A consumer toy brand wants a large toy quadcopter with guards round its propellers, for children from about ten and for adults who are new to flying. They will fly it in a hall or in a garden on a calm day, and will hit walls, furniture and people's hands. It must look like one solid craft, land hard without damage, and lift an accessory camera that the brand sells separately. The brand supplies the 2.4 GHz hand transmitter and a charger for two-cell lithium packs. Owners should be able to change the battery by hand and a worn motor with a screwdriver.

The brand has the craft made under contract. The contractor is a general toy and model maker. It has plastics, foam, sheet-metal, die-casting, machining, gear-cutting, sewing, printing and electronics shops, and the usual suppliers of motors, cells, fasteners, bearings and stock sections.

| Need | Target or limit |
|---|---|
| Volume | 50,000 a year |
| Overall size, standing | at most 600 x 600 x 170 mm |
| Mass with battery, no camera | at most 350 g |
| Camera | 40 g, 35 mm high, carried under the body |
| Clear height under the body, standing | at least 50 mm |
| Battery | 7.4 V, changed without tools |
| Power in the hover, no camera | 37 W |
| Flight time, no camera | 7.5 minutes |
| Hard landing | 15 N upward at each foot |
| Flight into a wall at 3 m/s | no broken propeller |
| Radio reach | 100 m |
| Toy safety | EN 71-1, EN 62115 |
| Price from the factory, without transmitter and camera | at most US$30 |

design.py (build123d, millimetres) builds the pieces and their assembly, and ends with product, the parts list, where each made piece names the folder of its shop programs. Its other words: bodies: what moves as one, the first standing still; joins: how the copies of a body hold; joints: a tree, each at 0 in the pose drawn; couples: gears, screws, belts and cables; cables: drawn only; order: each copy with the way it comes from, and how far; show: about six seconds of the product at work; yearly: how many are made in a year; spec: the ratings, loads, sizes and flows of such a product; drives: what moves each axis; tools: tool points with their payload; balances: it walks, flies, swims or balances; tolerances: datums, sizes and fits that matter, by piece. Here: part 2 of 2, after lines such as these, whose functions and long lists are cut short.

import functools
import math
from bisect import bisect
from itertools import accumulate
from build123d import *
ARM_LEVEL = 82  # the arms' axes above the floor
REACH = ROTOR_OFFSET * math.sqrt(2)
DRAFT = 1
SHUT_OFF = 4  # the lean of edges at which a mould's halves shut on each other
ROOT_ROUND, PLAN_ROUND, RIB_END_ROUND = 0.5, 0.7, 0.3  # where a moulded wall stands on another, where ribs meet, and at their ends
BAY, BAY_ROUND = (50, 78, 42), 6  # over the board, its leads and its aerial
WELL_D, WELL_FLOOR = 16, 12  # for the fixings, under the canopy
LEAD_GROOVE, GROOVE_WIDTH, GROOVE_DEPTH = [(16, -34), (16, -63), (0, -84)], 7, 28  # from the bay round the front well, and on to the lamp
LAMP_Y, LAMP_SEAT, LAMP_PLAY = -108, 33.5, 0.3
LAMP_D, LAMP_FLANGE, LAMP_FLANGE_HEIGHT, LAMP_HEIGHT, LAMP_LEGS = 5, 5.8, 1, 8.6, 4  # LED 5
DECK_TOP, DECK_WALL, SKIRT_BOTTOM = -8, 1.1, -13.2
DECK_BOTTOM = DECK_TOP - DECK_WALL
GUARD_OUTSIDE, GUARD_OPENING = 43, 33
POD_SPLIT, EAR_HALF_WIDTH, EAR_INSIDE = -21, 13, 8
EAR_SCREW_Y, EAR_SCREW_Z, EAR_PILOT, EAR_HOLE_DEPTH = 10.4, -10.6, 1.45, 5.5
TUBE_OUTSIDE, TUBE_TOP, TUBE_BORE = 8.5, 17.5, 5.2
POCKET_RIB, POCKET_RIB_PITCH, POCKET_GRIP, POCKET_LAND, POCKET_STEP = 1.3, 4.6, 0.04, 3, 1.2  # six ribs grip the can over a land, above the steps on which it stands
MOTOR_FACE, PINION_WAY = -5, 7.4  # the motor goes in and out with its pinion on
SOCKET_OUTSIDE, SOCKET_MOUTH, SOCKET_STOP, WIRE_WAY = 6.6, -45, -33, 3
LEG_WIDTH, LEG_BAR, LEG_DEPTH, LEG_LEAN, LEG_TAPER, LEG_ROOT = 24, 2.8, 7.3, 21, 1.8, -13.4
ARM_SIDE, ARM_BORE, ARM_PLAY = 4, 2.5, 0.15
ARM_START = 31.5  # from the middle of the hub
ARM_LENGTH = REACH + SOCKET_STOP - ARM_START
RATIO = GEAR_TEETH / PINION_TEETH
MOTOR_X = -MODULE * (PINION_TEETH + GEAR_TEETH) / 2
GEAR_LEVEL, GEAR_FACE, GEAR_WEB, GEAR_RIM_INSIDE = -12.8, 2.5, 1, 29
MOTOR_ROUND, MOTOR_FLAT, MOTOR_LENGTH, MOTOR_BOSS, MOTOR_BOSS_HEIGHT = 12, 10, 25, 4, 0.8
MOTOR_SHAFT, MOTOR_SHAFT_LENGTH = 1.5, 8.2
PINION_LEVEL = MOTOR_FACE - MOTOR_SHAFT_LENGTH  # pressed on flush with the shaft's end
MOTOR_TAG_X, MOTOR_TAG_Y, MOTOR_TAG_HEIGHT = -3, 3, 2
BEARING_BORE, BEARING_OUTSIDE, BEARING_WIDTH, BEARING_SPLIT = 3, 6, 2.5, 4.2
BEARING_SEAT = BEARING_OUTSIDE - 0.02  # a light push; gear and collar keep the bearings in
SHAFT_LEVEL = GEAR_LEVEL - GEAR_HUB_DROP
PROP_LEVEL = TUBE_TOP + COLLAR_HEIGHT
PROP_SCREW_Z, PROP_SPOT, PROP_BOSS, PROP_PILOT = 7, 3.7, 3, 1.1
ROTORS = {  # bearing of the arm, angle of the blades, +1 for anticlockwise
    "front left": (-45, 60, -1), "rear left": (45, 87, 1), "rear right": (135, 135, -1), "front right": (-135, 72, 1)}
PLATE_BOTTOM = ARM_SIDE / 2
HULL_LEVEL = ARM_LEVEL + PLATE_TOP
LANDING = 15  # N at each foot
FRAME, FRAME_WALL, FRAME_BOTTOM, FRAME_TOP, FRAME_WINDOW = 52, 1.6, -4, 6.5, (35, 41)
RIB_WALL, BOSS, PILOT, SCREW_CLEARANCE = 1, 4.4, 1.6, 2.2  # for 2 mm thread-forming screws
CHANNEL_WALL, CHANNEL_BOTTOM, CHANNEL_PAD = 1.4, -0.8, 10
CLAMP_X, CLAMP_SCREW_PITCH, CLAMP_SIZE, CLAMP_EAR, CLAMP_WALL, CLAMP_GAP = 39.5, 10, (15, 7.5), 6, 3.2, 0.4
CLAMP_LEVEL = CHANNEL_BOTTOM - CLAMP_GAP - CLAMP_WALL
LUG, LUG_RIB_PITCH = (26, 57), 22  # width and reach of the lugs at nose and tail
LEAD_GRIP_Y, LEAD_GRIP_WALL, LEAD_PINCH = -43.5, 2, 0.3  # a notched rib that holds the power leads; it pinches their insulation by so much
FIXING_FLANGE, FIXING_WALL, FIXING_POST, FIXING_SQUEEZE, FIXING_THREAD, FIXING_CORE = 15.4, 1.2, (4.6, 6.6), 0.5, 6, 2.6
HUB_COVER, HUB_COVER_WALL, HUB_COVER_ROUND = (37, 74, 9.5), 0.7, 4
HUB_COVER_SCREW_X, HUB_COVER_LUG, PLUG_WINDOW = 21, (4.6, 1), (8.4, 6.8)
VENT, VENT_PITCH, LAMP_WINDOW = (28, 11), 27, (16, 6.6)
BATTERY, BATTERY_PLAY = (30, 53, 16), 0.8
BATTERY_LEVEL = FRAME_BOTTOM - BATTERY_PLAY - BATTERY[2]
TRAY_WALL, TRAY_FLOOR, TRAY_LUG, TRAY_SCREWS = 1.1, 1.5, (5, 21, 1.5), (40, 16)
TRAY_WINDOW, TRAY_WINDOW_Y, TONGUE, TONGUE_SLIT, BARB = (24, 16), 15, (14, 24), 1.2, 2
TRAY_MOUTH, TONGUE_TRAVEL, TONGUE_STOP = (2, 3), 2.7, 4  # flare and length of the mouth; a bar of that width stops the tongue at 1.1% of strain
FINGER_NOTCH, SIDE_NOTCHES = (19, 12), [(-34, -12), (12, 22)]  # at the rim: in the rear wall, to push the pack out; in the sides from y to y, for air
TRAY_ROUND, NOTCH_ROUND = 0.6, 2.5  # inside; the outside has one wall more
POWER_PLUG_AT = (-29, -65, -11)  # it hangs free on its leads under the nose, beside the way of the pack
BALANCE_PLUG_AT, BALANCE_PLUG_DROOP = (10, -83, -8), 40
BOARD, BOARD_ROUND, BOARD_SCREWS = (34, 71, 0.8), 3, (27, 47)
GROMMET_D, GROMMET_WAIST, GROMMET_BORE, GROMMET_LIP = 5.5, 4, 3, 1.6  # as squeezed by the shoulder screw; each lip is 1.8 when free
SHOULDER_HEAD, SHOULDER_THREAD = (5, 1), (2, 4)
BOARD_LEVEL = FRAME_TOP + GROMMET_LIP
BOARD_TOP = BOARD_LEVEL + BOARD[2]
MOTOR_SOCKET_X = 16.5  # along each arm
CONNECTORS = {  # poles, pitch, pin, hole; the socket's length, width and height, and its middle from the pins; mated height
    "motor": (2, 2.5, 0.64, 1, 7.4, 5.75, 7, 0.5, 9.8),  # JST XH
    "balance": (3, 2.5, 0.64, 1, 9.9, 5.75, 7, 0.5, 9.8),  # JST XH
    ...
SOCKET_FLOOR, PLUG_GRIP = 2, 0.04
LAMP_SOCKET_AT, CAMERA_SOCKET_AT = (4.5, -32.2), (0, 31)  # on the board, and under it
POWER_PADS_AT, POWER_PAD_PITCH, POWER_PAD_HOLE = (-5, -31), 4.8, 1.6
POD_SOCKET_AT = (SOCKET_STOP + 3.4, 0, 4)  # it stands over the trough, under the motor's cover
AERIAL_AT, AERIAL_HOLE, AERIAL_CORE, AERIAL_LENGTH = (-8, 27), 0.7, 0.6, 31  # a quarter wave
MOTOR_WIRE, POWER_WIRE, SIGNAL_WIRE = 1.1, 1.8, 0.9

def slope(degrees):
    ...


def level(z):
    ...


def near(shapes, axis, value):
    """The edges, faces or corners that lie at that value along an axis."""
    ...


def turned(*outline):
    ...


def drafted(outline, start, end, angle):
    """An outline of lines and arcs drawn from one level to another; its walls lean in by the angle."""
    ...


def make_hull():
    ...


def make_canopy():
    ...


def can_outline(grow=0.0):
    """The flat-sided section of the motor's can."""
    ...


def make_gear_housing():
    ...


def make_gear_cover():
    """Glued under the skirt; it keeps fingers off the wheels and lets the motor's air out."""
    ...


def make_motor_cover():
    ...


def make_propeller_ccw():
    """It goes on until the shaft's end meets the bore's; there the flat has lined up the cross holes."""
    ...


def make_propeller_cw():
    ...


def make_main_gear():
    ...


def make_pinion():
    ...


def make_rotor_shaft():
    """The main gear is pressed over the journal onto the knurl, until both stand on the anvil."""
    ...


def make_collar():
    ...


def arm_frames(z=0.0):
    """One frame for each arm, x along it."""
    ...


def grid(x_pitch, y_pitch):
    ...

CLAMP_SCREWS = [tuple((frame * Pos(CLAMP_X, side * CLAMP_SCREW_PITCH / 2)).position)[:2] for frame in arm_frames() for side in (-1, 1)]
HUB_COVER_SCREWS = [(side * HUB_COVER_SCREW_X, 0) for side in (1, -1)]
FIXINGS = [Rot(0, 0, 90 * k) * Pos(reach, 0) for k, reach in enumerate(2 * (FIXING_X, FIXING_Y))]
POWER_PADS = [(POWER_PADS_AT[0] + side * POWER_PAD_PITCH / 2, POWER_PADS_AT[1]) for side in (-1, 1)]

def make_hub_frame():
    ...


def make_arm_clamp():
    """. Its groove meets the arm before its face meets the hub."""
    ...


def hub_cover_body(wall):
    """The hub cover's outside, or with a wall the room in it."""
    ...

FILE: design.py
@functools.cache
def make_hub_cover():
    """. The plugs of the motors and the lamp go in through it."""
    with BuildPart() as cover:
        add(hub_cover_body(0))
        with BuildSketch():
            SlotCenterToCenter(2 * HUB_COVER_SCREW_X, HUB_COVER_LUG[0])
            with Locations(*HUB_COVER_SCREWS):
                Circle(SCREW_CLEARANCE / 2, mode=Mode.SUBTRACT)
        extrude(amount=HUB_COVER_LUG[1])
        add(hub_cover_body(HUB_COVER_WALL), mode=Mode.SUBTRACT)
        with BuildSketch(level(HUB_COVER[2])):
            with GridLocations(0, VENT_PITCH, 1, 3):
                SlotOverall(*VENT)
            with PolarLocations(MOTOR_SOCKET_X - CONNECTORS["motor"][7], 4, 45):
                RectangleRounded(*PLUG_WINDOW[::-1], 0.5)
            with Locations((LAMP_SOCKET_AT[0], LAMP_SOCKET_AT[1] + CONNECTORS["lamp"][7])):
                RectangleRounded(*LAMP_WINDOW, 1)
        extrude(amount=-HUB_COVER_WALL, mode=Mode.SUBTRACT)
    return cover.part


def tray_body(wall, bottom, ahead):
    """The bay, or with a wall the tray's outside; it flares toward the nose, and runs on by ahead. z = 0 is the bay's floor."""
    half, front, rear = BATTERY[0] / 2 + BATTERY_PLAY + wall, -BATTERY[1] / 2, BATTERY[1] / 2 + BATTERY_PLAY + wall
    length = TRAY_MOUTH[1] + ahead
    side = [(half + TRAY_MOUTH[0] * length / TRAY_MOUTH[1], front - length), (half, front), (half, rear)]
    with BuildSketch() as outline:
        Polygon(*side, *((-x, y) for x, y in side[::-1]), align=None)
        fillet(near(outline.vertices(), Axis.Y, rear), TRAY_ROUND + 0.3 + wall)
        fillet(near(outline.vertices(), Axis.Y, front), NOTCH_ROUND - wall)
    with BuildPart() as body:
        add(drafted(outline.sketch, bottom, FRAME_BOTTOM - BATTERY_LEVEL, -DRAFT))
        fillet(near(body.edges(), Axis.Z, bottom).sort_by(Axis.Y)[1:], TRAY_ROUND + wall)
    return body.part


def tray_room():
    """The battery's bay, open toward the nose and notched from its rim."""
    rim, mouth = FRAME_BOTTOM - BATTERY_LEVEL, -BATTERY[1] / 2 - TRAY_MOUTH[1]
    notches = [((0, BATTERY[1] / 2), (FINGER_NOTCH[0], 10), Axis.Y), *(((0, (start + end) / 2), (BATTERY[0] + 12, end - start), Axis.X) for start, end in SIDE_NOTCHES)]
    with BuildPart() as room:
        add(tray_body(0, 0, 2))
        split(bisect_by=Plane((0, mouth - 0.1, 0), z_dir=(0, 1, slope(SHUT_OFF))))
        for place, size, through in notches:
            with BuildPart() as notch:
                with BuildSketch(level(rim)):
                    with Locations(place):
                        Rectangle(*size)
                extrude(amount=-FINGER_NOTCH[1], taper=SHUT_OFF)
                fillet(near(notch.edges(), Axis.Z, rim - FINGER_NOTCH[1]).filter_by(through), NOTCH_ROUND)
    return room.part


def tongue_gap():
    """The room between the tongue and its stop, which a slide forms."""
    with BuildPart() as gap:
        with BuildSketch(Plane.XZ.offset(BATTERY[1] / 2 + TRAY_MOUTH[1] - TONGUE_STOP - 0.5)):
            with Locations((0, -TRAY_FLOOR)):
                Rectangle(TONGUE[0] + 2 * TONGUE_SLIT, TONGUE_TRAVEL, align=(Align.CENTER, Align.MAX))
        extrude(amount=2 * TONGUE_STOP)
        fillet(gap.edges().filter_by(Axis.Y).group_by(Axis.Z)[0], TRAY_ROUND)
    return gap.part


@functools.cache
def make_battery_tray():
    height, front = FRAME_BOTTOM - BATTERY_LEVEL, -BATTERY[1] / 2
    with BuildPart() as tray:
        add(tray_body(TRAY_WALL, -TRAY_FLOOR, 0))
        with BuildSketch(level(-TRAY_FLOOR)):  # the stop, a stirrup under the tongue
            with Locations((0, front - TRAY_MOUTH[1])):
                Rectangle(TONGUE[0] + 2 * (TONGUE_SLIT + TRAY_FLOOR), TONGUE_STOP, align=(Align.CENTER, Align.MIN))
        extrude(amount=TONGUE_TRAVEL + TRAY_FLOOR, dir=(0, 0, -1), taper=DRAFT)
        add(tongue_gap(), mode=Mode.SUBTRACT)
        with BuildSketch(level(height)):
            RectangleRounded(TRAY_SCREWS[0] + TRAY_LUG[0], TRAY_LUG[1], 2)
            with Locations(*grid(*TRAY_SCREWS)):
                Circle(SCREW_CLEARANCE / 2, mode=Mode.SUBTRACT)
        extrude(amount=-TRAY_LUG[2])
        fillet(near(tray.edges(Select.NEW), Axis.Z, height - TRAY_LUG[2]), TRAY_ROUND)
        add(tray_room(), mode=Mode.SUBTRACT)
        with BuildSketch():
            with Locations((0, TRAY_WINDOW_Y)):
                RectangleRounded(*TRAY_WINDOW, 3)
            with Locations((0, front + TONGUE[1] / 2 - TRAY_MOUTH[1])):
                with GridLocations(TONGUE[0] + TONGUE_SLIT, 0, 2, 1):
                    SlotOverall(TONGUE[1] + 2 * TRAY_MOUTH[1], TONGUE_SLIT, rotation=90)
        extrude(amount=-TRAY_FLOOR, mode=Mode.SUBTRACT)
        with BuildSketch(Plane.YZ) as barb:  # the tongue's barb: a lead-in of 30 degrees and a square back; a finger presses it down with 4 N
            tip = front - 0.8 - BARB / slope(30)
            Polygon((front + 1, -TRAY_FLOOR), (front + 1, 0), (front, 0), (front, BARB), (front - 0.8, BARB), (tip, 0), (tip, -TRAY_FLOOR), align=None)
            fillet(barb.vertices().sort_by_distance((front, 0, 0))[0], ROOT_ROUND)
        extrude(amount=TONGUE[0] / 2, both=True)
    return tray.part


@functools.cache
def make_hull_fixing():
    """. A flange that squeezes the foam until its oblong post, which the foam keeps from turning, stops on the hub."""
    with BuildPart() as fixing:
        with BuildSketch():
            RectangleRounded(*FIXING_POST, 1)
        extrude(amount=WELL_FLOOR - FIXING_SQUEEZE, taper=-DRAFT)
        with BuildSketch(level(WELL_FLOOR - FIXING_SQUEEZE)):
            Circle(FIXING_FLANGE / 2)
        extrude(amount=FIXING_WALL)
        Cylinder(PILOT / 2, 2 * FIXING_THREAD, mode=Mode.SUBTRACT)
        with BuildSketch(level(FIXING_THREAD)):
            Circle(FIXING_CORE / 2)
        extrude(amount=WELL_FLOOR, taper=-DRAFT, mode=Mode.SUBTRACT)
    return fixing.part


def pins(kind):
    poles, pitch = CONNECTORS[kind][:2]
    return [((k - (poles - 1) / 2) * pitch, 0) for k in range(poles)]


MOTOR_SOCKETS = [frame * Location((MOTOR_SOCKET_X, 0, 0), (0, 0, 90)) for frame in arm_frames()]


@functools.cache
def make_flight_board():
    with BuildPart() as board:
        with BuildSketch():
            RectangleRounded(*BOARD[:2], BOARD_ROUND)
            with Locations(*grid(*BOARD_SCREWS)):
                Circle(GROMMET_WAIST / 2, mode=Mode.SUBTRACT)
            for kind, place in [*(("motor", place) for place in MOTOR_SOCKETS), ("lamp", Pos(*LAMP_SOCKET_AT)), ("camera", Pos(*CAMERA_SOCKET_AT))]:
                with Locations(place):
                    with Locations(*pins(kind)):
                        Circle(CONNECTORS[kind][3] / 2, mode=Mode.SUBTRACT)
            with Locations(*POWER_PADS):
                Circle(POWER_PAD_HOLE / 2, mode=Mode.SUBTRACT)
            with Locations(AERIAL_AT):
                Circle(AERIAL_HOLE / 2, mode=Mode.SUBTRACT)
        extrude(amount=BOARD[2])
    return board.part


# Bought parts


def pan_head_screw(d, length, head, height, tip, point):
    with BuildPart() as screw:
        with BuildSketch(Plane.XZ) as side:
            Polygon((0, -length), (tip / 2, -length), (d / 2, point - length), (d / 2, 0), (head / 2, 0), (head / 2, height), (0, height), align=None)
            fillet(near(side.vertices(), Axis.Y, height).sort_by(Axis.X)[-1], 0.45 * height)
        revolve(axis=Axis.Z)
        with BuildSketch(level(height)):
            for angle in (0, 90):
                Rectangle(0.55 * head, 0.13 * head, rotation=angle)
        extrude(amount=-height / 2, mode=Mode.SUBTRACT)
    return screw.part


def make_tapping_screw(d, length):
    return pan_head_screw(d, length, 1.9 * d, 0.83 * d, 0.2 * d, 0.8 * d)


def make_shoulder_screw():
    """z = 0 is the shoulder."""
    (d, length), (head, height), grip = SHOULDER_THREAD, SHOULDER_HEAD, BOARD[2] + 2 * GROMMET_LIP
    with BuildPart() as screw:
        add(Pos(0, 0, grip) * pan_head_screw(d, grip + length, head, height, 0.7 * d, 0.3 * d))
        Cylinder(GROMMET_BORE / 2, grip, align=(Align.CENTER, Align.CENTER, Align.MIN))
    return screw.part


def make_arm():
    with BuildPart() as arm:
        with BuildSketch(Plane.YZ):
            RectangleRounded(ARM_SIDE, ARM_SIDE, 0.3)
            Circle(ARM_BORE / 2, mode=Mode.SUBTRACT)
        extrude(amount=ARM_LENGTH)
    return arm.part


def make_motor():
    """The can, with its face on z = 0 and its shaft toward -z."""
    with BuildPart() as motor:
        extrude(can_outline(), MOTOR_LENGTH)
        chamfer(near(motor.edges(), Axis.Z, MOTOR_LENGTH), 0.4)
        with Locations((0, 0, 0), (0, 0, MOTOR_LENGTH)):
            Cylinder(MOTOR_BOSS / 2, 2 * MOTOR_BOSS_HEIGHT)
        with Locations((MOTOR_TAG_X, 0, MOTOR_LENGTH)):
            with GridLocations(0, 2 * MOTOR_TAG_Y, 1, 2):
                Box(0.3, 1.5, 2 * MOTOR_TAG_HEIGHT)
        Cylinder(MOTOR_SHAFT / 2 + 0.02, 3 * MOTOR_LENGTH, mode=Mode.SUBTRACT)
    return motor.part


def make_armature():
    """The shaft only, whose rear end takes the push when the pinion is pressed on; without its knurl and winding."""
    r, rear = MOTOR_SHAFT / 2, MOTOR_LENGTH + MOTOR_BOSS_HEIGHT
    return turned((0, -MOTOR_SHAFT_LENGTH), (r - 0.15, -MOTOR_SHAFT_LENGTH), (r, 0.15 - MOTOR_SHAFT_LENGTH), (r, rear), (0, rear))


def make_inner_ring():
    a, b, w = BEARING_BORE / 2, BEARING_SPLIT / 2 - 0.02, BEARING_WIDTH
    return turned((a, 0), (b, 0), (b, w), (a, w))


def make_outer_ring():
    """With its shields, which lie a little under its faces."""
    a, b, c, w = BEARING_SPLIT / 2, TUBE_BORE / 2, BEARING_OUTSIDE / 2, BEARING_WIDTH
    return turned((a, 0.2), (b, 0.2), (b, 0), (c, 0), (c, w), (b, w), (b, w - 0.2), (a, w - 0.2))


def make_grommet():
    """z = 0 is the board's underside."""
    a, b, c, top = GROMMET_BORE / 2, GROMMET_WAIST / 2, GROMMET_D / 2, BOARD[2] + GROMMET_LIP
    return turned((a, -GROMMET_LIP), (c, -GROMMET_LIP), (c, 0), (b, 0), (b, BOARD[2]), (c, BOARD[2]), (c, top), (a, top))


def make_battery():
    with BuildPart() as battery:
        Box(*BATTERY, align=(Align.CENTER, Align.CENTER, Align.MIN))
        fillet(battery.edges().filter_by(Axis.Y), 2.5)
        fillet(battery.faces().filter_by(Axis.Y).edges(), 1)
    return battery.part


def make_lamp():
    with BuildPart() as lamp:
        Cylinder(LAMP_D / 2, LAMP_HEIGHT, align=(Align.CENTER, Align.CENTER, Align.MIN))
        fillet(near(lamp.edges(), Axis.Z, LAMP_HEIGHT), LAMP_D / 2 - 0.1)
        Cylinder(LAMP_FLANGE / 2, LAMP_FLANGE_HEIGHT, align=(Align.CENTER, Align.CENTER, Align.MIN))
        Box(3, 0.5, LAMP_LEGS, align=(Align.CENTER, Align.CENTER, Align.MAX))
    return lamp.part


def make_aerial():
    """Stiff insulated wire; its bare end stands in the board below z = 0."""
    core, skin = AERIAL_CORE / 2, MOTOR_WIRE / 2
    return turned((0, -2 * BOARD[2]), (core, -2 * BOARD[2]), (core, 0), (skin, 0), (skin, AERIAL_LENGTH), (0, AERIAL_LENGTH))


def plug_outline(kind, grip=0.0):
    """A plug's section, with the key that lets it in one way only."""
    length, width, _, middle = CONNECTORS[kind][4:8]
    with BuildSketch() as outline:
        with Locations((0, middle)):
            Rectangle(length - 1.4 + grip, width - 1.4 + grip)
            with Locations((0, 0.35 - width / 2)):
                Rectangle(1.4, 0.7)
    return outline.sketch


def make_socket(kind):
    """Stands on z = 0, with its pins in the board below; one without pins hangs on its lead."""
    _, _, pin, _, length, width, height, middle, _ = CONNECTORS[kind]
    with BuildPart() as socket:
        with BuildSketch():
            with Locations((0, middle)):
                Rectangle(length, width)
        extrude(amount=height)
        extrude(level(SOCKET_FLOOR) * plug_outline(kind), height, mode=Mode.SUBTRACT)
        if pin:
            with BuildSketch():
                with Locations(*pins(kind)):
                    Rectangle(pin, pin)
            extrude(amount=-BOARD[2] - 1.5)
    return socket.part


def make_plug(kind):
    _, _, pin, _, length, width, height, middle, mated = CONNECTORS[kind]
    with BuildPart() as plug:
        extrude(level(SOCKET_FLOOR) * plug_outline(kind, PLUG_GRIP), mated - SOCKET_FLOOR)
        with BuildSketch(level(mated)):
            with Locations((0, middle)):
                Rectangle(length, width - 1 if pin else width)
        extrude(amount=-1 if pin else height - mated)
    return plug.part


# Places
HUB, HULL = Pos(0, 0, ARM_LEVEL), Pos(0, 0, HULL_LEVEL)
ARMS = arm_frames(ARM_LEVEL)
PODS = [arm * Pos(REACH, 0, 0) for arm in ARMS]
MOTORS = [pod * Pos(MOTOR_X, 0, MOTOR_FACE) for pod in PODS]
SHAFTS = [pod * Rot(0, 0, blades - bearing) for pod, (bearing, blades, _) in zip(PODS, ROTORS.values())]
PROPELLERS = [shaft * Pos(0, 0, PROP_LEVEL) for shaft in SHAFTS]
BEARINGS = [pod * Pos(0, 0, z) for pod in PODS for z in (DECK_TOP - DECK_WALL, TUBE_TOP - BEARING_WIDTH)]
ON_BOARD = [HUB * Pos(0, 0, BOARD_TOP) * place for place in MOTOR_SOCKETS]
IN_PODS = [pod * Location(POD_SOCKET_AT, (0, 0, 90)) for pod in PODS]
LAMP_SOCKET = HUB * Pos(*LAMP_SOCKET_AT, BOARD_TOP)
POWER = HUB * Location(POWER_PLUG_AT, (0, 90, 0))
BALANCE = HUB * Location(BALANCE_PLUG_AT, (BALANCE_PLUG_DROOP - 90, 0, 0)) * Pos(0, 0, -CONNECTORS["balance"][8])
FROM_BELOW = Rot(180, 0, 0)

if __name__ == "__main__":
    arm, motor, armature, inner_ring, outer_ring = make_arm(), make_motor(), make_armature(), make_inner_ring(), make_outer_ring()
    motor_socket, motor_plug, pod_socket, pod_plug, grommet = make_socket("motor"), make_plug("motor"), make_socket("pod"), make_plug("pod"), make_grommet()
    hub_screw, ear_screw, cross_screw = (make_tapping_screw(*size) for size in ((2, 8), (1.7, 12), (1.4, 7)))
    shoulder_screw = make_shoulder_screw()
    assembly = Compound(children=[
        HUB * make_hub_frame(),  # Hub frame-1
        HULL * make_hull(),  # Hull-1
        HULL * make_canopy(),  # Canopy-1
        *[HULL * place * make_hull_fixing() for place in FIXINGS],  # Hull fixing
        HULL * Pos(0, LAMP_Y, LAMP_SEAT) * make_lamp(),  # Nose lamp-1
        HUB * Pos(0, 0, FRAME_TOP) * make_hub_cover(),  # Hub cover-1
        HUB * Pos(0, 0, BOARD_LEVEL) * make_flight_board(),  # Flight board-1
        HUB * Pos(*AERIAL_AT, BOARD_TOP) * make_aerial(),  # Aerial-1
        *[HUB * Pos(x, y, BOARD_LEVEL) * grommet for x, y in grid(*BOARD_SCREWS)],  # Grommet
        *[place * motor_socket for place in ON_BOARD],  # Motor socket
        *[place * motor_plug for place in ON_BOARD],  # Motor plug
        POWER * make_socket("power"),  # Power socket-1
        POWER * make_plug("power"),  # Power plug-1
        LAMP_SOCKET * make_socket("lamp"),  # Lamp socket-1
        LAMP_SOCKET * make_plug("lamp"),  # Lamp plug-1
        HUB * Pos(*CAMERA_SOCKET_AT, BOARD_LEVEL) * FROM_BELOW * make_socket("camera"),  # Camera socket-1
        HUB * Pos(0, 0, BATTERY_LEVEL) * make_battery_tray(),  # Battery tray-1
        HUB * Pos(0, 0, BATTERY_LEVEL) * make_battery(),  # Battery-1
        BALANCE * make_plug("balance"),  # Balance plug-1
        *[place * Pos(ARM_START, 0, 0) * arm for place in ARMS],  # Arm
        *[place * Pos(CLAMP_X, 0, CLAMP_LEVEL) * make_arm_clamp() for place in ARMS],  # Arm clamp
        *[pod * make_gear_housing() for pod in PODS],  # Gear housing
        *[pod * make_gear_cover() for pod in PODS],  # Gear cover
        *[pod * make_motor_cover() for pod in PODS],  # Motor cover
        *[place * motor for place in MOTORS],  # Motor
        *[place * armature for place in MOTORS],  # Armature
        *[place * pod_socket for place in IN_PODS],  # Pod socket
        *[place * pod_plug for place in IN_PODS],  # Pod plug
        *[pod * Pos(MOTOR_X, 0, PINION_LEVEL) * make_pinion() for pod in PODS],  # Pinion
        *[pod * Pos(0, 0, GEAR_LEVEL) * make_main_gear() for pod in PODS],  # Main gear
        *[shaft * Pos(0, 0, SHAFT_LEVEL) * make_rotor_shaft() for shaft in SHAFTS],  # Rotor shaft
        *[place * inner_ring for place in BEARINGS],  # Inner ring
        *[place * outer_ring for place in BEARINGS],  # Outer ring
        *[pod * Pos(0, 0, TUBE_TOP) * make_collar() for pod in PODS],  # Collar
        PROPELLERS[0] * make_propeller_cw(),  # Black propeller CW-1
        PROPELLERS[1] * make_propeller_ccw(),  # Red propeller CCW-1
        PROPELLERS[2] * make_propeller_cw(),  # Red propeller CW-1
        PROPELLERS[3] * make_propeller_ccw(),  # Black propeller CCW-1
        *[place * Location((0, PROP_SPOT, PROP_SCREW_Z), (-90, 0, 0)) * cross_screw for place in PROPELLERS],  # Propeller screw
        *[pod * Location((POD_SPLIT - LEG_DEPTH, side * EAR_SCREW_Y, EAR_SCREW_Z), (0, -90, 0)) * ear_screw for pod in PODS for side in (-1, 1)],  # Leg screw
        *[HUB * Pos(x, y, CLAMP_LEVEL) * FROM_BELOW * hub_screw for x, y in CLAMP_SCREWS],  # Clamp screw
        *[HUB * Pos(x, y, FRAME_BOTTOM - TRAY_LUG[2]) * FROM_BELOW * hub_screw for x, y in grid(*TRAY_SCREWS)],  # Tray screw
        *[HUB * Pos(x, y, FRAME_TOP + HUB_COVER_LUG[1]) * hub_screw for x, y in HUB_COVER_SCREWS],  # Cover screw
        *[HUB * Pos(x, y, FRAME_TOP) * shoulder_screw for x, y in grid(*BOARD_SCREWS)],  # Board screw
        *[HUB * place * Pos(0, 0, PLATE_BOTTOM) * FROM_BELOW * hub_screw for place in FIXINGS],  # Hull screw
    ])


def point(place, x=0.0, y=0.0, z=0.0):
    return [round(v, 3) for v in (place * Pos(x, y, z)).position]


def way(place, x=0.0, y=0.0, z=0.0):
    return [round(v, 4) for v in ((place * Pos(x, y, z)).position - place.position).normalized()]


def lead(d, colour, *stations):
    """A wire through stations of (frame, point, direction)."""
    return {"d": d, "finish": f"{colour} plastic", "through": [["frame", point(place, *at), way(place, *along)] for place, at, along in stations]}


def copies(name, *numbers):
    return [f"{name}-{n}" for n in numbers]


UP, DOWN, FORWARD, BACK, OUTWARD, INWARD = (0, 0, 1), (0, 0, -1), (0, -1, 0), (0, 1, 0), (1, 0, 0), (-1, 0, 0)
POLES = ((-1, "red"), (1, "black"))
DRIVES = list(zip(range(1, 5), ROTORS, PODS, ["Black propeller CW-1", "Red propeller CCW-1", "Red propeller CW-1", "Black propeller CCW-1"]))


def arm_lead(arm, pod, socket, hand, side, colour):
    """From the plug over the board's edge, down through the hub, along the arm's bore and up into the pod's socket.
    It is drawn through the bare arm with its contacts crimped on; they click into that socket afterwards, crosswise for an anticlockwise rotor."""
    y, bend, mated = side * 0.6, POD_SOCKET_AT[0] - SOCKET_STOP, CONNECTORS["motor"][8]
    pin = side * CONNECTORS["motor"][1] / 2
    top, twist = BOARD_TOP + mated, [(arm, (ARM_START + ARM_LENGTH / 2, 0, y), OUTWARD)] * (hand > 0)
    return lead(MOTOR_WIRE, colour, (socket, (pin, 0, mated), UP), (arm, ((MOTOR_SOCKET_X + ARM_START - bend) / 2, pin, top + 5.7), OUTWARD),
                (arm, (ARM_START - bend, y, top), DOWN), (arm, (ARM_START - bend, y, bend), DOWN), (arm, (ARM_START, y, 0), OUTWARD), *twist,
                (pod, (SOCKET_STOP, -hand * y, 0), OUTWARD), (pod, (POD_SOCKET_AT[0], -hand * side * CONNECTORS["pod"][1] / 2, POD_SOCKET_AT[2]), UP))


def motor_lead(pod, socket, side, colour):
    """From the pod's plug to the motor's tag."""
    return lead(MOTOR_WIRE, colour, (socket, (side * CONNECTORS["pod"][1] / 2, 0, CONNECTORS["pod"][8]), UP),
                (pod, (MOTOR_X + MOTOR_TAG_X - 0.15, side * MOTOR_TAG_Y, MOTOR_FACE + MOTOR_LENGTH + 1.3), OUTWARD))


def board_lead(side, colour):
    """From the board's pad down and forward through the hub's grip, and in a loop to the power socket."""
    (x, y), (socket_x, socket_y, socket_z) = POWER_PADS[side > 0], POWER_PLUG_AT
    z, pin = PLATE_BOTTOM - POWER_WIRE / 2 - 0.1, side * CONNECTORS["power"][1] / 2
    return lead(POWER_WIRE, colour, (HUB, (x, y, BOARD_LEVEL), DOWN), (HUB, (x, y - 7, z), FORWARD), (HUB, (x, LEAD_GRIP_Y - LEAD_GRIP_WALL, z), FORWARD),
                (HUB, (-LUG_RIB_PITCH / 2, socket_y + 11 - 1.5 * side, (CHANNEL_BOTTOM + FRAME_BOTTOM) / 2), (-1, -0.4, -0.3)), (HUB, (socket_x - 2, socket_y + 12, socket_z + 1 - pin), INWARD),
                (HUB, (socket_x - 8, socket_y + 6.5, socket_z - pin), FORWARD), (POWER, (pin, 0, 0), UP))


def power_lead(side, colour):
    """From the pack's front to its plug."""
    pin, (x, y, z), mated = side * CONNECTORS["power"][1] / 2, POWER_PLUG_AT, CONNECTORS["power"][8]
    return lead(POWER_WIRE, colour, (HUB, (7, -BATTERY[1] / 2, z - side), FORWARD), (HUB, (x + mated + 9, y + 9, z - pin), FORWARD), (POWER, (pin, 0, mated), DOWN))


def balance_lead(x, colour):
    return lead(SIGNAL_WIRE, colour, (HUB, (12.5 + 0.45 * x, -BATTERY[1] / 2, -8), FORWARD), (HUB, (11 + 0.45 * x, -66, -3), FORWARD), (BALANCE, (x, 0, CONNECTORS["balance"][8]), DOWN))


def lamp_lead(side, colour):
    """From the lamp's legs along its groove into the bay, and round the bay to its plug: slack to plug it in with the hull held 50 higher.
    The red lead joins the anode, at +x, to pin 2 of the socket; the black one the cathode to pin 1."""
    z, turn, (x, y) = GROOVE_DEPTH - 5, BAY[1] / 2 - 20, LAMP_SOCKET_AT
    (x0, y0), (x1, y1), (x2, y2) = LEAD_GROOVE
    return lead(SIGNAL_WIRE, colour, (HULL, (side, LAMP_Y, LAMP_SEAT - LAMP_LEGS), DOWN), (HULL, (side, LAMP_Y + 7, z), BACK), (HULL, (x2 + side, y2 - 4, z), BACK),
                (HULL, (x1 + side, y1 + 4, z), BACK), (HULL, (x0 + side, y0 - 4, z), BACK), (HULL, (x0 + side, turn - 6, z + 8), BACK),
                (HULL, ((x0 + x) / 2, turn + side, z + 8), INWARD), (HULL, (x - side, turn - 6, z + 8), FORWARD), (HULL, (x - side, y + 8, z + 2), (0, -1, -0.3)),
                (LAMP_SOCKET, (-side, 0, CONNECTORS["lamp"][8]), DOWN))


def put(names, source=None, travel=0):
    return {"put": names, "from": list(source), "travel": travel} if source else {"put": names}


def drive_steps(n, pod, propeller):
    """One arm with its pod, built aside."""
    pair, inward = (2 * n - 1, 2 * n), way(pod, -1)
    return [put([f"Gear housing-{n}"]),
            put([f"Outer ring-{pair[0]}", f"Inner ring-{pair[0]}"], DOWN, 10), put([f"Outer ring-{pair[1]}", f"Inner ring-{pair[1]}"], UP, 10),
            {"group": f"motor {n}", "steps": [put([f"Motor-{n}", f"Armature-{n}"]), put([f"Pinion-{n}"], DOWN, 10)]}, put([f"@motor {n}"], UP, 35),
            {"group": f"spindle {n}", "steps": [put([f"Rotor shaft-{n}"]), put([f"Main gear-{n}"], UP, 55)]}, put([f"@spindle {n}"], DOWN, 55),
            put([f"Gear cover-{n}"], DOWN, 20),
            put([f"Collar-{n}"], UP, 20), put([f"Arm-{n}"], inward, 15), put([f"Pod socket-{n}"], UP, 20), put([f"Pod plug-{n}"], UP, 20),
            put([f"Motor cover-{n}"], inward, 140), put(copies("Leg screw", *pair), inward, 14),
            put([propeller], UP, 20), put([f"Propeller screw-{n}"], way(SHAFTS[n - 1], y=1), 10)]


BLACK, RED = "#1b1d1f plastic", "#cf3a40 plastic"
MOTOR_NAME = "brushed DC motor N50, 12 x 10 x 25, 7.4 V 3 A, 28800 rpm at 3.5 mN m, knurled shaft 1.5, suppressed by a varistor ring and a 10 nF capacitor in its brush cap"
BEARING_NAME = "shielded ball bearing MR63ZZ 3 x 6 x 2.5"
FOOT_X = POD_SPLIT - (LEG_DEPTH - 0.3) / 2 + (ARM_LEVEL + LEG_ROOT) * slope(LEG_LEAN + LEG_TAPER / 2)
MOTOR_RATED, MOTOR_PEAK, MOTOR_RPM, STAGE_EFFICIENCY = 0.0022, 0.0035, 28800, 0.9  # N m for good and at 3 A, speed at 3 A
DRIVE = {"rated": round(MOTOR_RATED * RATIO * STAGE_EFFICIENCY, 4), "peak": round(MOTOR_PEAK * RATIO * STAGE_EFFICIENCY, 4), "speed": round(6 * MOTOR_RPM / RATIO), "brake": False}

product = {
    "name": "Foam-ringed toy quadcopter",
    "yearly": 50000,
    "pieces": {
        "Hull": {"folder": "hull", "material": "foam", "finish": "#1b1d1f foam"},
        "Canopy": {"folder": "canopy", "material": "PETG", "finish": "#b9bcbd plastic"},
        "Hull fixing": {"folder": "hull_fixing", "material": "ABS", "finish": BLACK},
        "Hub frame": {"folder": "hub_frame", "material": "PA6-GF30", "finish": BLACK},
        "Hub cover": {"folder": "hub_cover", "material": "PP", "finish": BLACK},
        "Battery tray": {"folder": "battery_tray", "material": "ABS", "finish": BLACK},
        "Arm clamp": {"folder": "arm_clamp", "material": "PA6-GF30", "finish": BLACK},
        "Flight board": {"folder": "flight_board", "material": "FR4", "finish": "green plastic"},
        "Gear housing": {"folder": "gear_housing", "material": "PA6-GF30", "finish": BLACK},
        "Gear cover": {"folder": "gear_cover", "material": "PA6", "finish": BLACK},
        "Motor cover": {"folder": "motor_cover", "material": "PA6", "finish": BLACK},
        "Pinion": {"folder": "pinion", "material": "brass C360", "finish": "brass"},
        "Main gear": {"folder": "main_gear", "material": "acetal (POM)", "finish": "white plastic"},
        "Rotor shaft": {"folder": "rotor_shaft", "material": "stainless steel 304", "finish": "stainless steel"},
        "Collar": {"folder": "collar", "material": "acetal (POM)", "finish": BLACK},
        "Black propeller CW": {"folder": "propeller_cw", "material": "PP", "finish": BLACK},
        "Red propeller CW": {"folder": "propeller_cw", "material": "PP", "finish": RED},
        "Black propeller CCW": {"folder": "propeller_ccw", "material": "PP", "finish": BLACK},
        "Red propeller CCW": {"folder": "propeller_ccw", "material": "PP", "finish": RED},
        "Arm": {"bought": "pultruded carbon-fibre square tube 4 x 4, bore 2.5, sold cut to length", "material": "carbon fibre", "finish": BLACK, "grams": 2},
        "Motor": {"bought": MOTOR_NAME, "material": "steel", "finish": "zinc steel", "grams": 10},
        "Armature": {"bought": MOTOR_NAME, "material": "steel", "finish": "stainless steel", "grams": 0.5},
        "Inner ring": {"bought": BEARING_NAME, "material": "steel", "finish": "stainless steel", "grams": 0.09},
        "Outer ring": {"bought": BEARING_NAME, "material": "steel", "finish": "stainless steel", "grams": 0.19},
        "Battery": {"bought": "lithium polymer pack 2S 7.4 V 850 mAh 20C, 753048 cells, protected by its own board (2.8 V a cell, 20 A), with power and balance leads", "finish": "#b9bcbd plastic", "grams": 47},
        "Nose lamp": {"bought": "LED 5", "finish": "white plastic"},
        "Aerial": {"bought": "solid hook-up wire 0.6, insulated, sold cut and stripped", "material": "copper", "finish": "white plastic", "grams": 0.1},
        "Grommet": {"bought": "silicone damping grommet, bore 3, for a hole of 4", "material": "silicone", "finish": "blue rubber", "grams": 0.07},
        "Motor socket": {"bought": "socket JST B2B-XH-A, 3 A", "material": "PA6", "finish": "white plastic", "grams": 0.25},
        "Motor plug": {"bought": "plug JST XHP-2, 3 A", "material": "PA6", "finish": "white plastic", "grams": 0.2},
        "Pod socket": {"bought": "in-line socket, 2 poles at 1.5 pitch, keyed, 3 A, on the arm's lead", "material": "PA6", "finish": "white plastic", "grams": 0.1},
        "Pod plug": {"bought": "in-line plug, 2 poles at 1.5 pitch, keyed, 3 A, on the motor's lead", "material": "PA6", "finish": "white plastic", "grams": 0.1},
        "Power socket": {"bought": "socket XT30U-M, 15 A, on the board's lead", "material": "PA6", "finish": RED, "grams": 0.8},
        "Power plug": {"bought": "plug XT30U-F, 15 A, on the pack's lead", "material": "PA6", "finish": RED, "grams": 0.9},
        "Lamp socket": {"bought": "socket JST B2B-PH-K, 2 A", "material": "PA6", "finish": "white plastic", "grams": 0.15},
        "Lamp plug": {"bought": "plug JST PHR-2, 2 A", "material": "PA6", "finish": "white plastic", "grams": 0.1},
        "Camera socket": {"bought": "socket JST B4B-PH-K, 2 A", "material": "PA6", "finish": "white plastic", "grams": 0.25},
        "Balance plug": {"bought": "plug JST XHP-3, 3 A, on the pack's lead", "material": "PA6", "finish": BLACK, "grams": 0.3},
        "Propeller screw": {"bought": "TAPPING 1.4x7"},
        "Leg screw": {"bought": "TAPPING 1.7x12", "finish": "blackened steel"},
        "Clamp screw": {"bought": "TAPPING 2x8"},
        "Tray screw": {"bought": "TAPPING 2x8"},
        "Cover screw": {"bought": "TAPPING 2x8"},
        "Board screw": {"bought": "shoulder screw for plastics, thread 2 x 4, shoulder 3 x 4", "material": "steel", "finish": "zinc steel", "grams": 0.45,
                        "threads": [{"male": True, "d": SHOULDER_THREAD[0], "pitch": -0.9, "from": [0, 0, 0], "to": [0, 0, -SHOULDER_THREAD[1]]}]},

        "Hull screw": {"bought": "TAPPING 2x8"},
    },
    "bodies": {
        "frame": ["Hub frame-1"],
        **{f"{name} rotor": [propeller, f"Rotor shaft-{n}", f"Main gear-{n}", f"Collar-{n}", f"Propeller screw-{n}", *copies("Inner ring", 2 * n - 1, 2 * n)] for n, name, _, propeller in DRIVES},
        **{f"{name} armature": [f"Armature-{n}", f"Pinion-{n}"] for n, name, _, _ in DRIVES},
    },
    "joins": [
        *[[name, "Hull-1", "glue"] for name in ("Canopy-1", "Nose lamp-1", *copies("Hull fixing", 1, 2, 3, 4))],  # contact adhesive for EPP
        ["Battery-1", "Battery tray-1", "snap"],
        *[[name, "Flight board-1", "solder"] for name in ("Lamp socket-1", "Camera socket-1", "Aerial-1")],
        # All plugs are held by their sprung contacts and come out by hand
        *[[f"{kind} plug-1", f"{kind} socket-1", "press"] for kind in ("Power", "Lamp")],
        *[join for n, _, _, _ in DRIVES for join in (
            [f"Gear cover-{n}", f"Gear housing-{n}", "glue"],
            [f"Arm-{n}", f"Gear housing-{n}", "glue"], [f"Arm-{n}", f"Arm clamp-{n}", "clamp"],
            [f"Motor-{n}", f"Gear housing-{n}", "press"], [f"Pinion-{n}", f"Armature-{n}", "press"], [f"Main gear-{n}", f"Rotor shaft-{n}", "press"],
            [f"Outer ring-{2 * n - 1}", f"Gear housing-{n}", "press"], [f"Outer ring-{2 * n}", f"Gear housing-{n}", "press"],
            # A slip fit: the inner rings turn with the shaft, and their balls hold them along it
            [f"Inner ring-{2 * n - 1}", f"Rotor shaft-{n}", "press"], [f"Inner ring-{2 * n}", f"Rotor shaft-{n}", "press"],
            [f"Motor socket-{n}", "Flight board-1", "solder"], [f"Motor plug-{n}", f"Motor socket-{n}", "press"], [f"Pod plug-{n}", f"Pod socket-{n}", "press"])],
    ],
    "joints": [
        *[{"name": f"{name} rotor", "type": "hinge", "on": "frame", "moves": f"{name} rotor", "at": point(pod), "axis": UP} for _, name, pod, _ in DRIVES],
        *[{"name": f"{name} motor", "type": "hinge", "on": "frame", "moves": f"{name} armature", "at": point(pod, MOTOR_X), "axis": UP} for _, name, pod, _ in DRIVES],
    ],
    "couples": [{"follows": f"{name} motor", "drive": f"{name} rotor", "ratio": -RATIO, "between": [f"Pinion-{n}", f"Main gear-{n}"]} for n, name, _, _ in DRIVES],
    # A rotor takes 16.3 mN m for each newton of lift. At about 314 g with its leads the hover takes 12.5 mN m, and with the payload 14.2, just past the 13.9 rated.
    # Full throttle gives 5.0 N in all at 7.4 V (4350 rpm, 2.8 A a motor) and 4.0 N at 6.4 V.
    "drives": [{"joint": f"{name} rotor", "by": [f"Motor-{n}", f"Armature-{n}"], **DRIVE} for n, name, _, _ in DRIVES],
    # The payload is an accessory camera, taped under the tray behind the catch; it has no mount here
    "tools": [{"on": "Battery tray-1", "at": point(HUB, z=BATTERY_LEVEL - TRAY_FLOOR), "payload_kg": 0.04}],
    "balances": True,
    # The motor's seat sets the gears' centres: it is held closer than the rest of the moulding, from the lower bearing's seat
    "tolerances": {"Gear housing": {"datums": [[GUARD_OPENING / 4, 0, DECK_BOTTOM], [BEARING_SEAT / 2, 0, DECK_BOTTOM + BEARING_WIDTH / 2]],
                                    "features": [{"at": [MOTOR_X, 0, MOTOR_FACE + POCKET_LAND / 2], "d": MOTOR_ROUND - 2 * POCKET_GRIP, "size": [-0.07, 0.07], "position": 0.14}]}},
    # Rail VBAT: the pack, 7.4 V, about 5 A in the hover and 12 A at most, by two AWG 18 leads, the in-line XT30, solder pads J1 and the 15 A fuse F1.
    # Rail +3V3: regulator U1 from VBAT, 50 mA, for processor U2, motion sensor U3, transceiver U4 with its wire aerial, and amplifiers U5 to U8.
    # Motors front left, rear left, rear right, front right: VBAT, low-side switches Q1 to Q4 with diodes D1 to D4 and 10 mOhm shunts R16 to R19,
    #   sockets J2 to J5 of one pin-out, two AWG 24 leads through each arm, and a plug in each pod. In the arms of the anticlockwise rotors the leads cross.
    #   A blocked motor would draw 7 A: U2 reads each shunt through its amplifier, holds each motor to 3 A by its duty, and stops all four if one stays blocked for 0.3 s.
    # Nose lamp: VBAT, 15 mA, switch Q5, socket J6 (pin 1 switched, pin 2 plus). Camera: VBAT, 0.5 A, and two signals on socket J7.
    # U2 watches the pack through R1 and R2 and allows for its sag under the measured current. At 3.5 V a cell it flashes the lamp; at 3.3 V it lands
    #   the craft under power, and shuts the gates only on the ground. The pack's own board cuts off a short or a deep discharge.
    # There are no brakes, encoders or stop button: a closed throttle or a lost signal turns the gates off, and pulling the XT30 isolates the craft.
    # U2's flight program, which does this and keeps the balance, is loaded through TP1 to TP4 and is not written here
    "cables": [
        *[arm_lead(arm, pod, socket, hand, side, colour) for arm, pod, socket, (_, _, hand) in zip(ARMS, PODS, ON_BOARD, ROTORS.values()) for side, colour in POLES],
        *[motor_lead(pod, socket, side, colour) for pod, socket in zip(PODS, IN_PODS) for side, colour in POLES],
        *[board_lead(side, colour) for side, colour in POLES],
        *[power_lead(side, colour) for side, colour in POLES],
        *[balance_lead(x, colour) for (x, _), colour in zip(pins("balance"), ("black", "red", "red"))],
        *[lamp_lead(-side, colour) for side, colour in POLES],
    ],
    "order": [
        put(["Hub frame-1"]),
        *[step for n, name, pod, propeller in DRIVES for step in (
            {"group": f"{name} arm", "steps": drive_steps(n, pod, propeller)}, put([f"@{name} arm"], DOWN, 50),
            put([f"Arm clamp-{n}"], DOWN, 10), put(copies("Clamp screw", 2 * n - 1, 2 * n), DOWN, 12))],
        {"group": "board", "steps": [put(["Flight board-1"]), put([*copies("Motor socket", 1, 2, 3, 4), "Lamp socket-1", "Aerial-1"], UP, 10),
                                     put(["Camera socket-1"], DOWN, 10), put(copies("Grommet", 1, 2, 3, 4), UP, 10)]},
        put(["@board"], UP, 20), put(copies("Board screw", 1, 2, 3, 4), UP, 15), put(["Power socket-1"], DOWN, 20),
        put(["Hub cover-1"], UP, 40), put(copies("Cover screw", 1, 2), UP, 20), put(copies("Motor plug", 1, 2, 3, 4), UP, 12),
        put(["Battery tray-1"], DOWN, 15), put(copies("Tray screw", 1, 2, 3, 4), DOWN, 30),
        {"group": "hull", "steps": [put(["Hull-1"]), put(copies("Hull fixing", 1, 2, 3, 4), UP, 70), put(["Canopy-1"], UP, 50), put(["Nose lamp-1"], DOWN, 50)]},
        put(["Lamp plug-1"], UP, 12), put(["@hull"], UP, 50), put(copies("Hull screw", 1, 2, 3, 4), DOWN, 15),
        put(["Battery-1"], FORWARD, 60), put(["Balance plug-1"], DOWN, 20), put(["Power plug-1"], OUTWARD, 12),
    ],
    "show": [
        {"move": {f"{name} rotor": hand * 360 for name, (_, _, hand) in ROTORS.items()}, "seconds": 1.5},
        {"light": True, "seconds": 0.3},
        {"move": {f"{name} rotor": hand * 2160 for name, (_, _, hand) in ROTORS.items()}, "seconds": 2.2, "steady": True},
        {"move": {f"{name} rotor": hand * (3960 + hand * 360) for name, (_, _, hand) in ROTORS.items()}, "seconds": 2, "steady": True},
    ],
    "spec": {"size": [530, 530, None], "grams": 280, "volts": 7.4, "watts": 37, "run_hours": 0.125,
             "loads": [{"on": f"Motor cover-{n}", "newtons": LANDING, "way": UP, "at": point(pod, FOOT_X, 0, -ARM_LEVEL)} for n, _, pod, _ in DRIVES]},
}
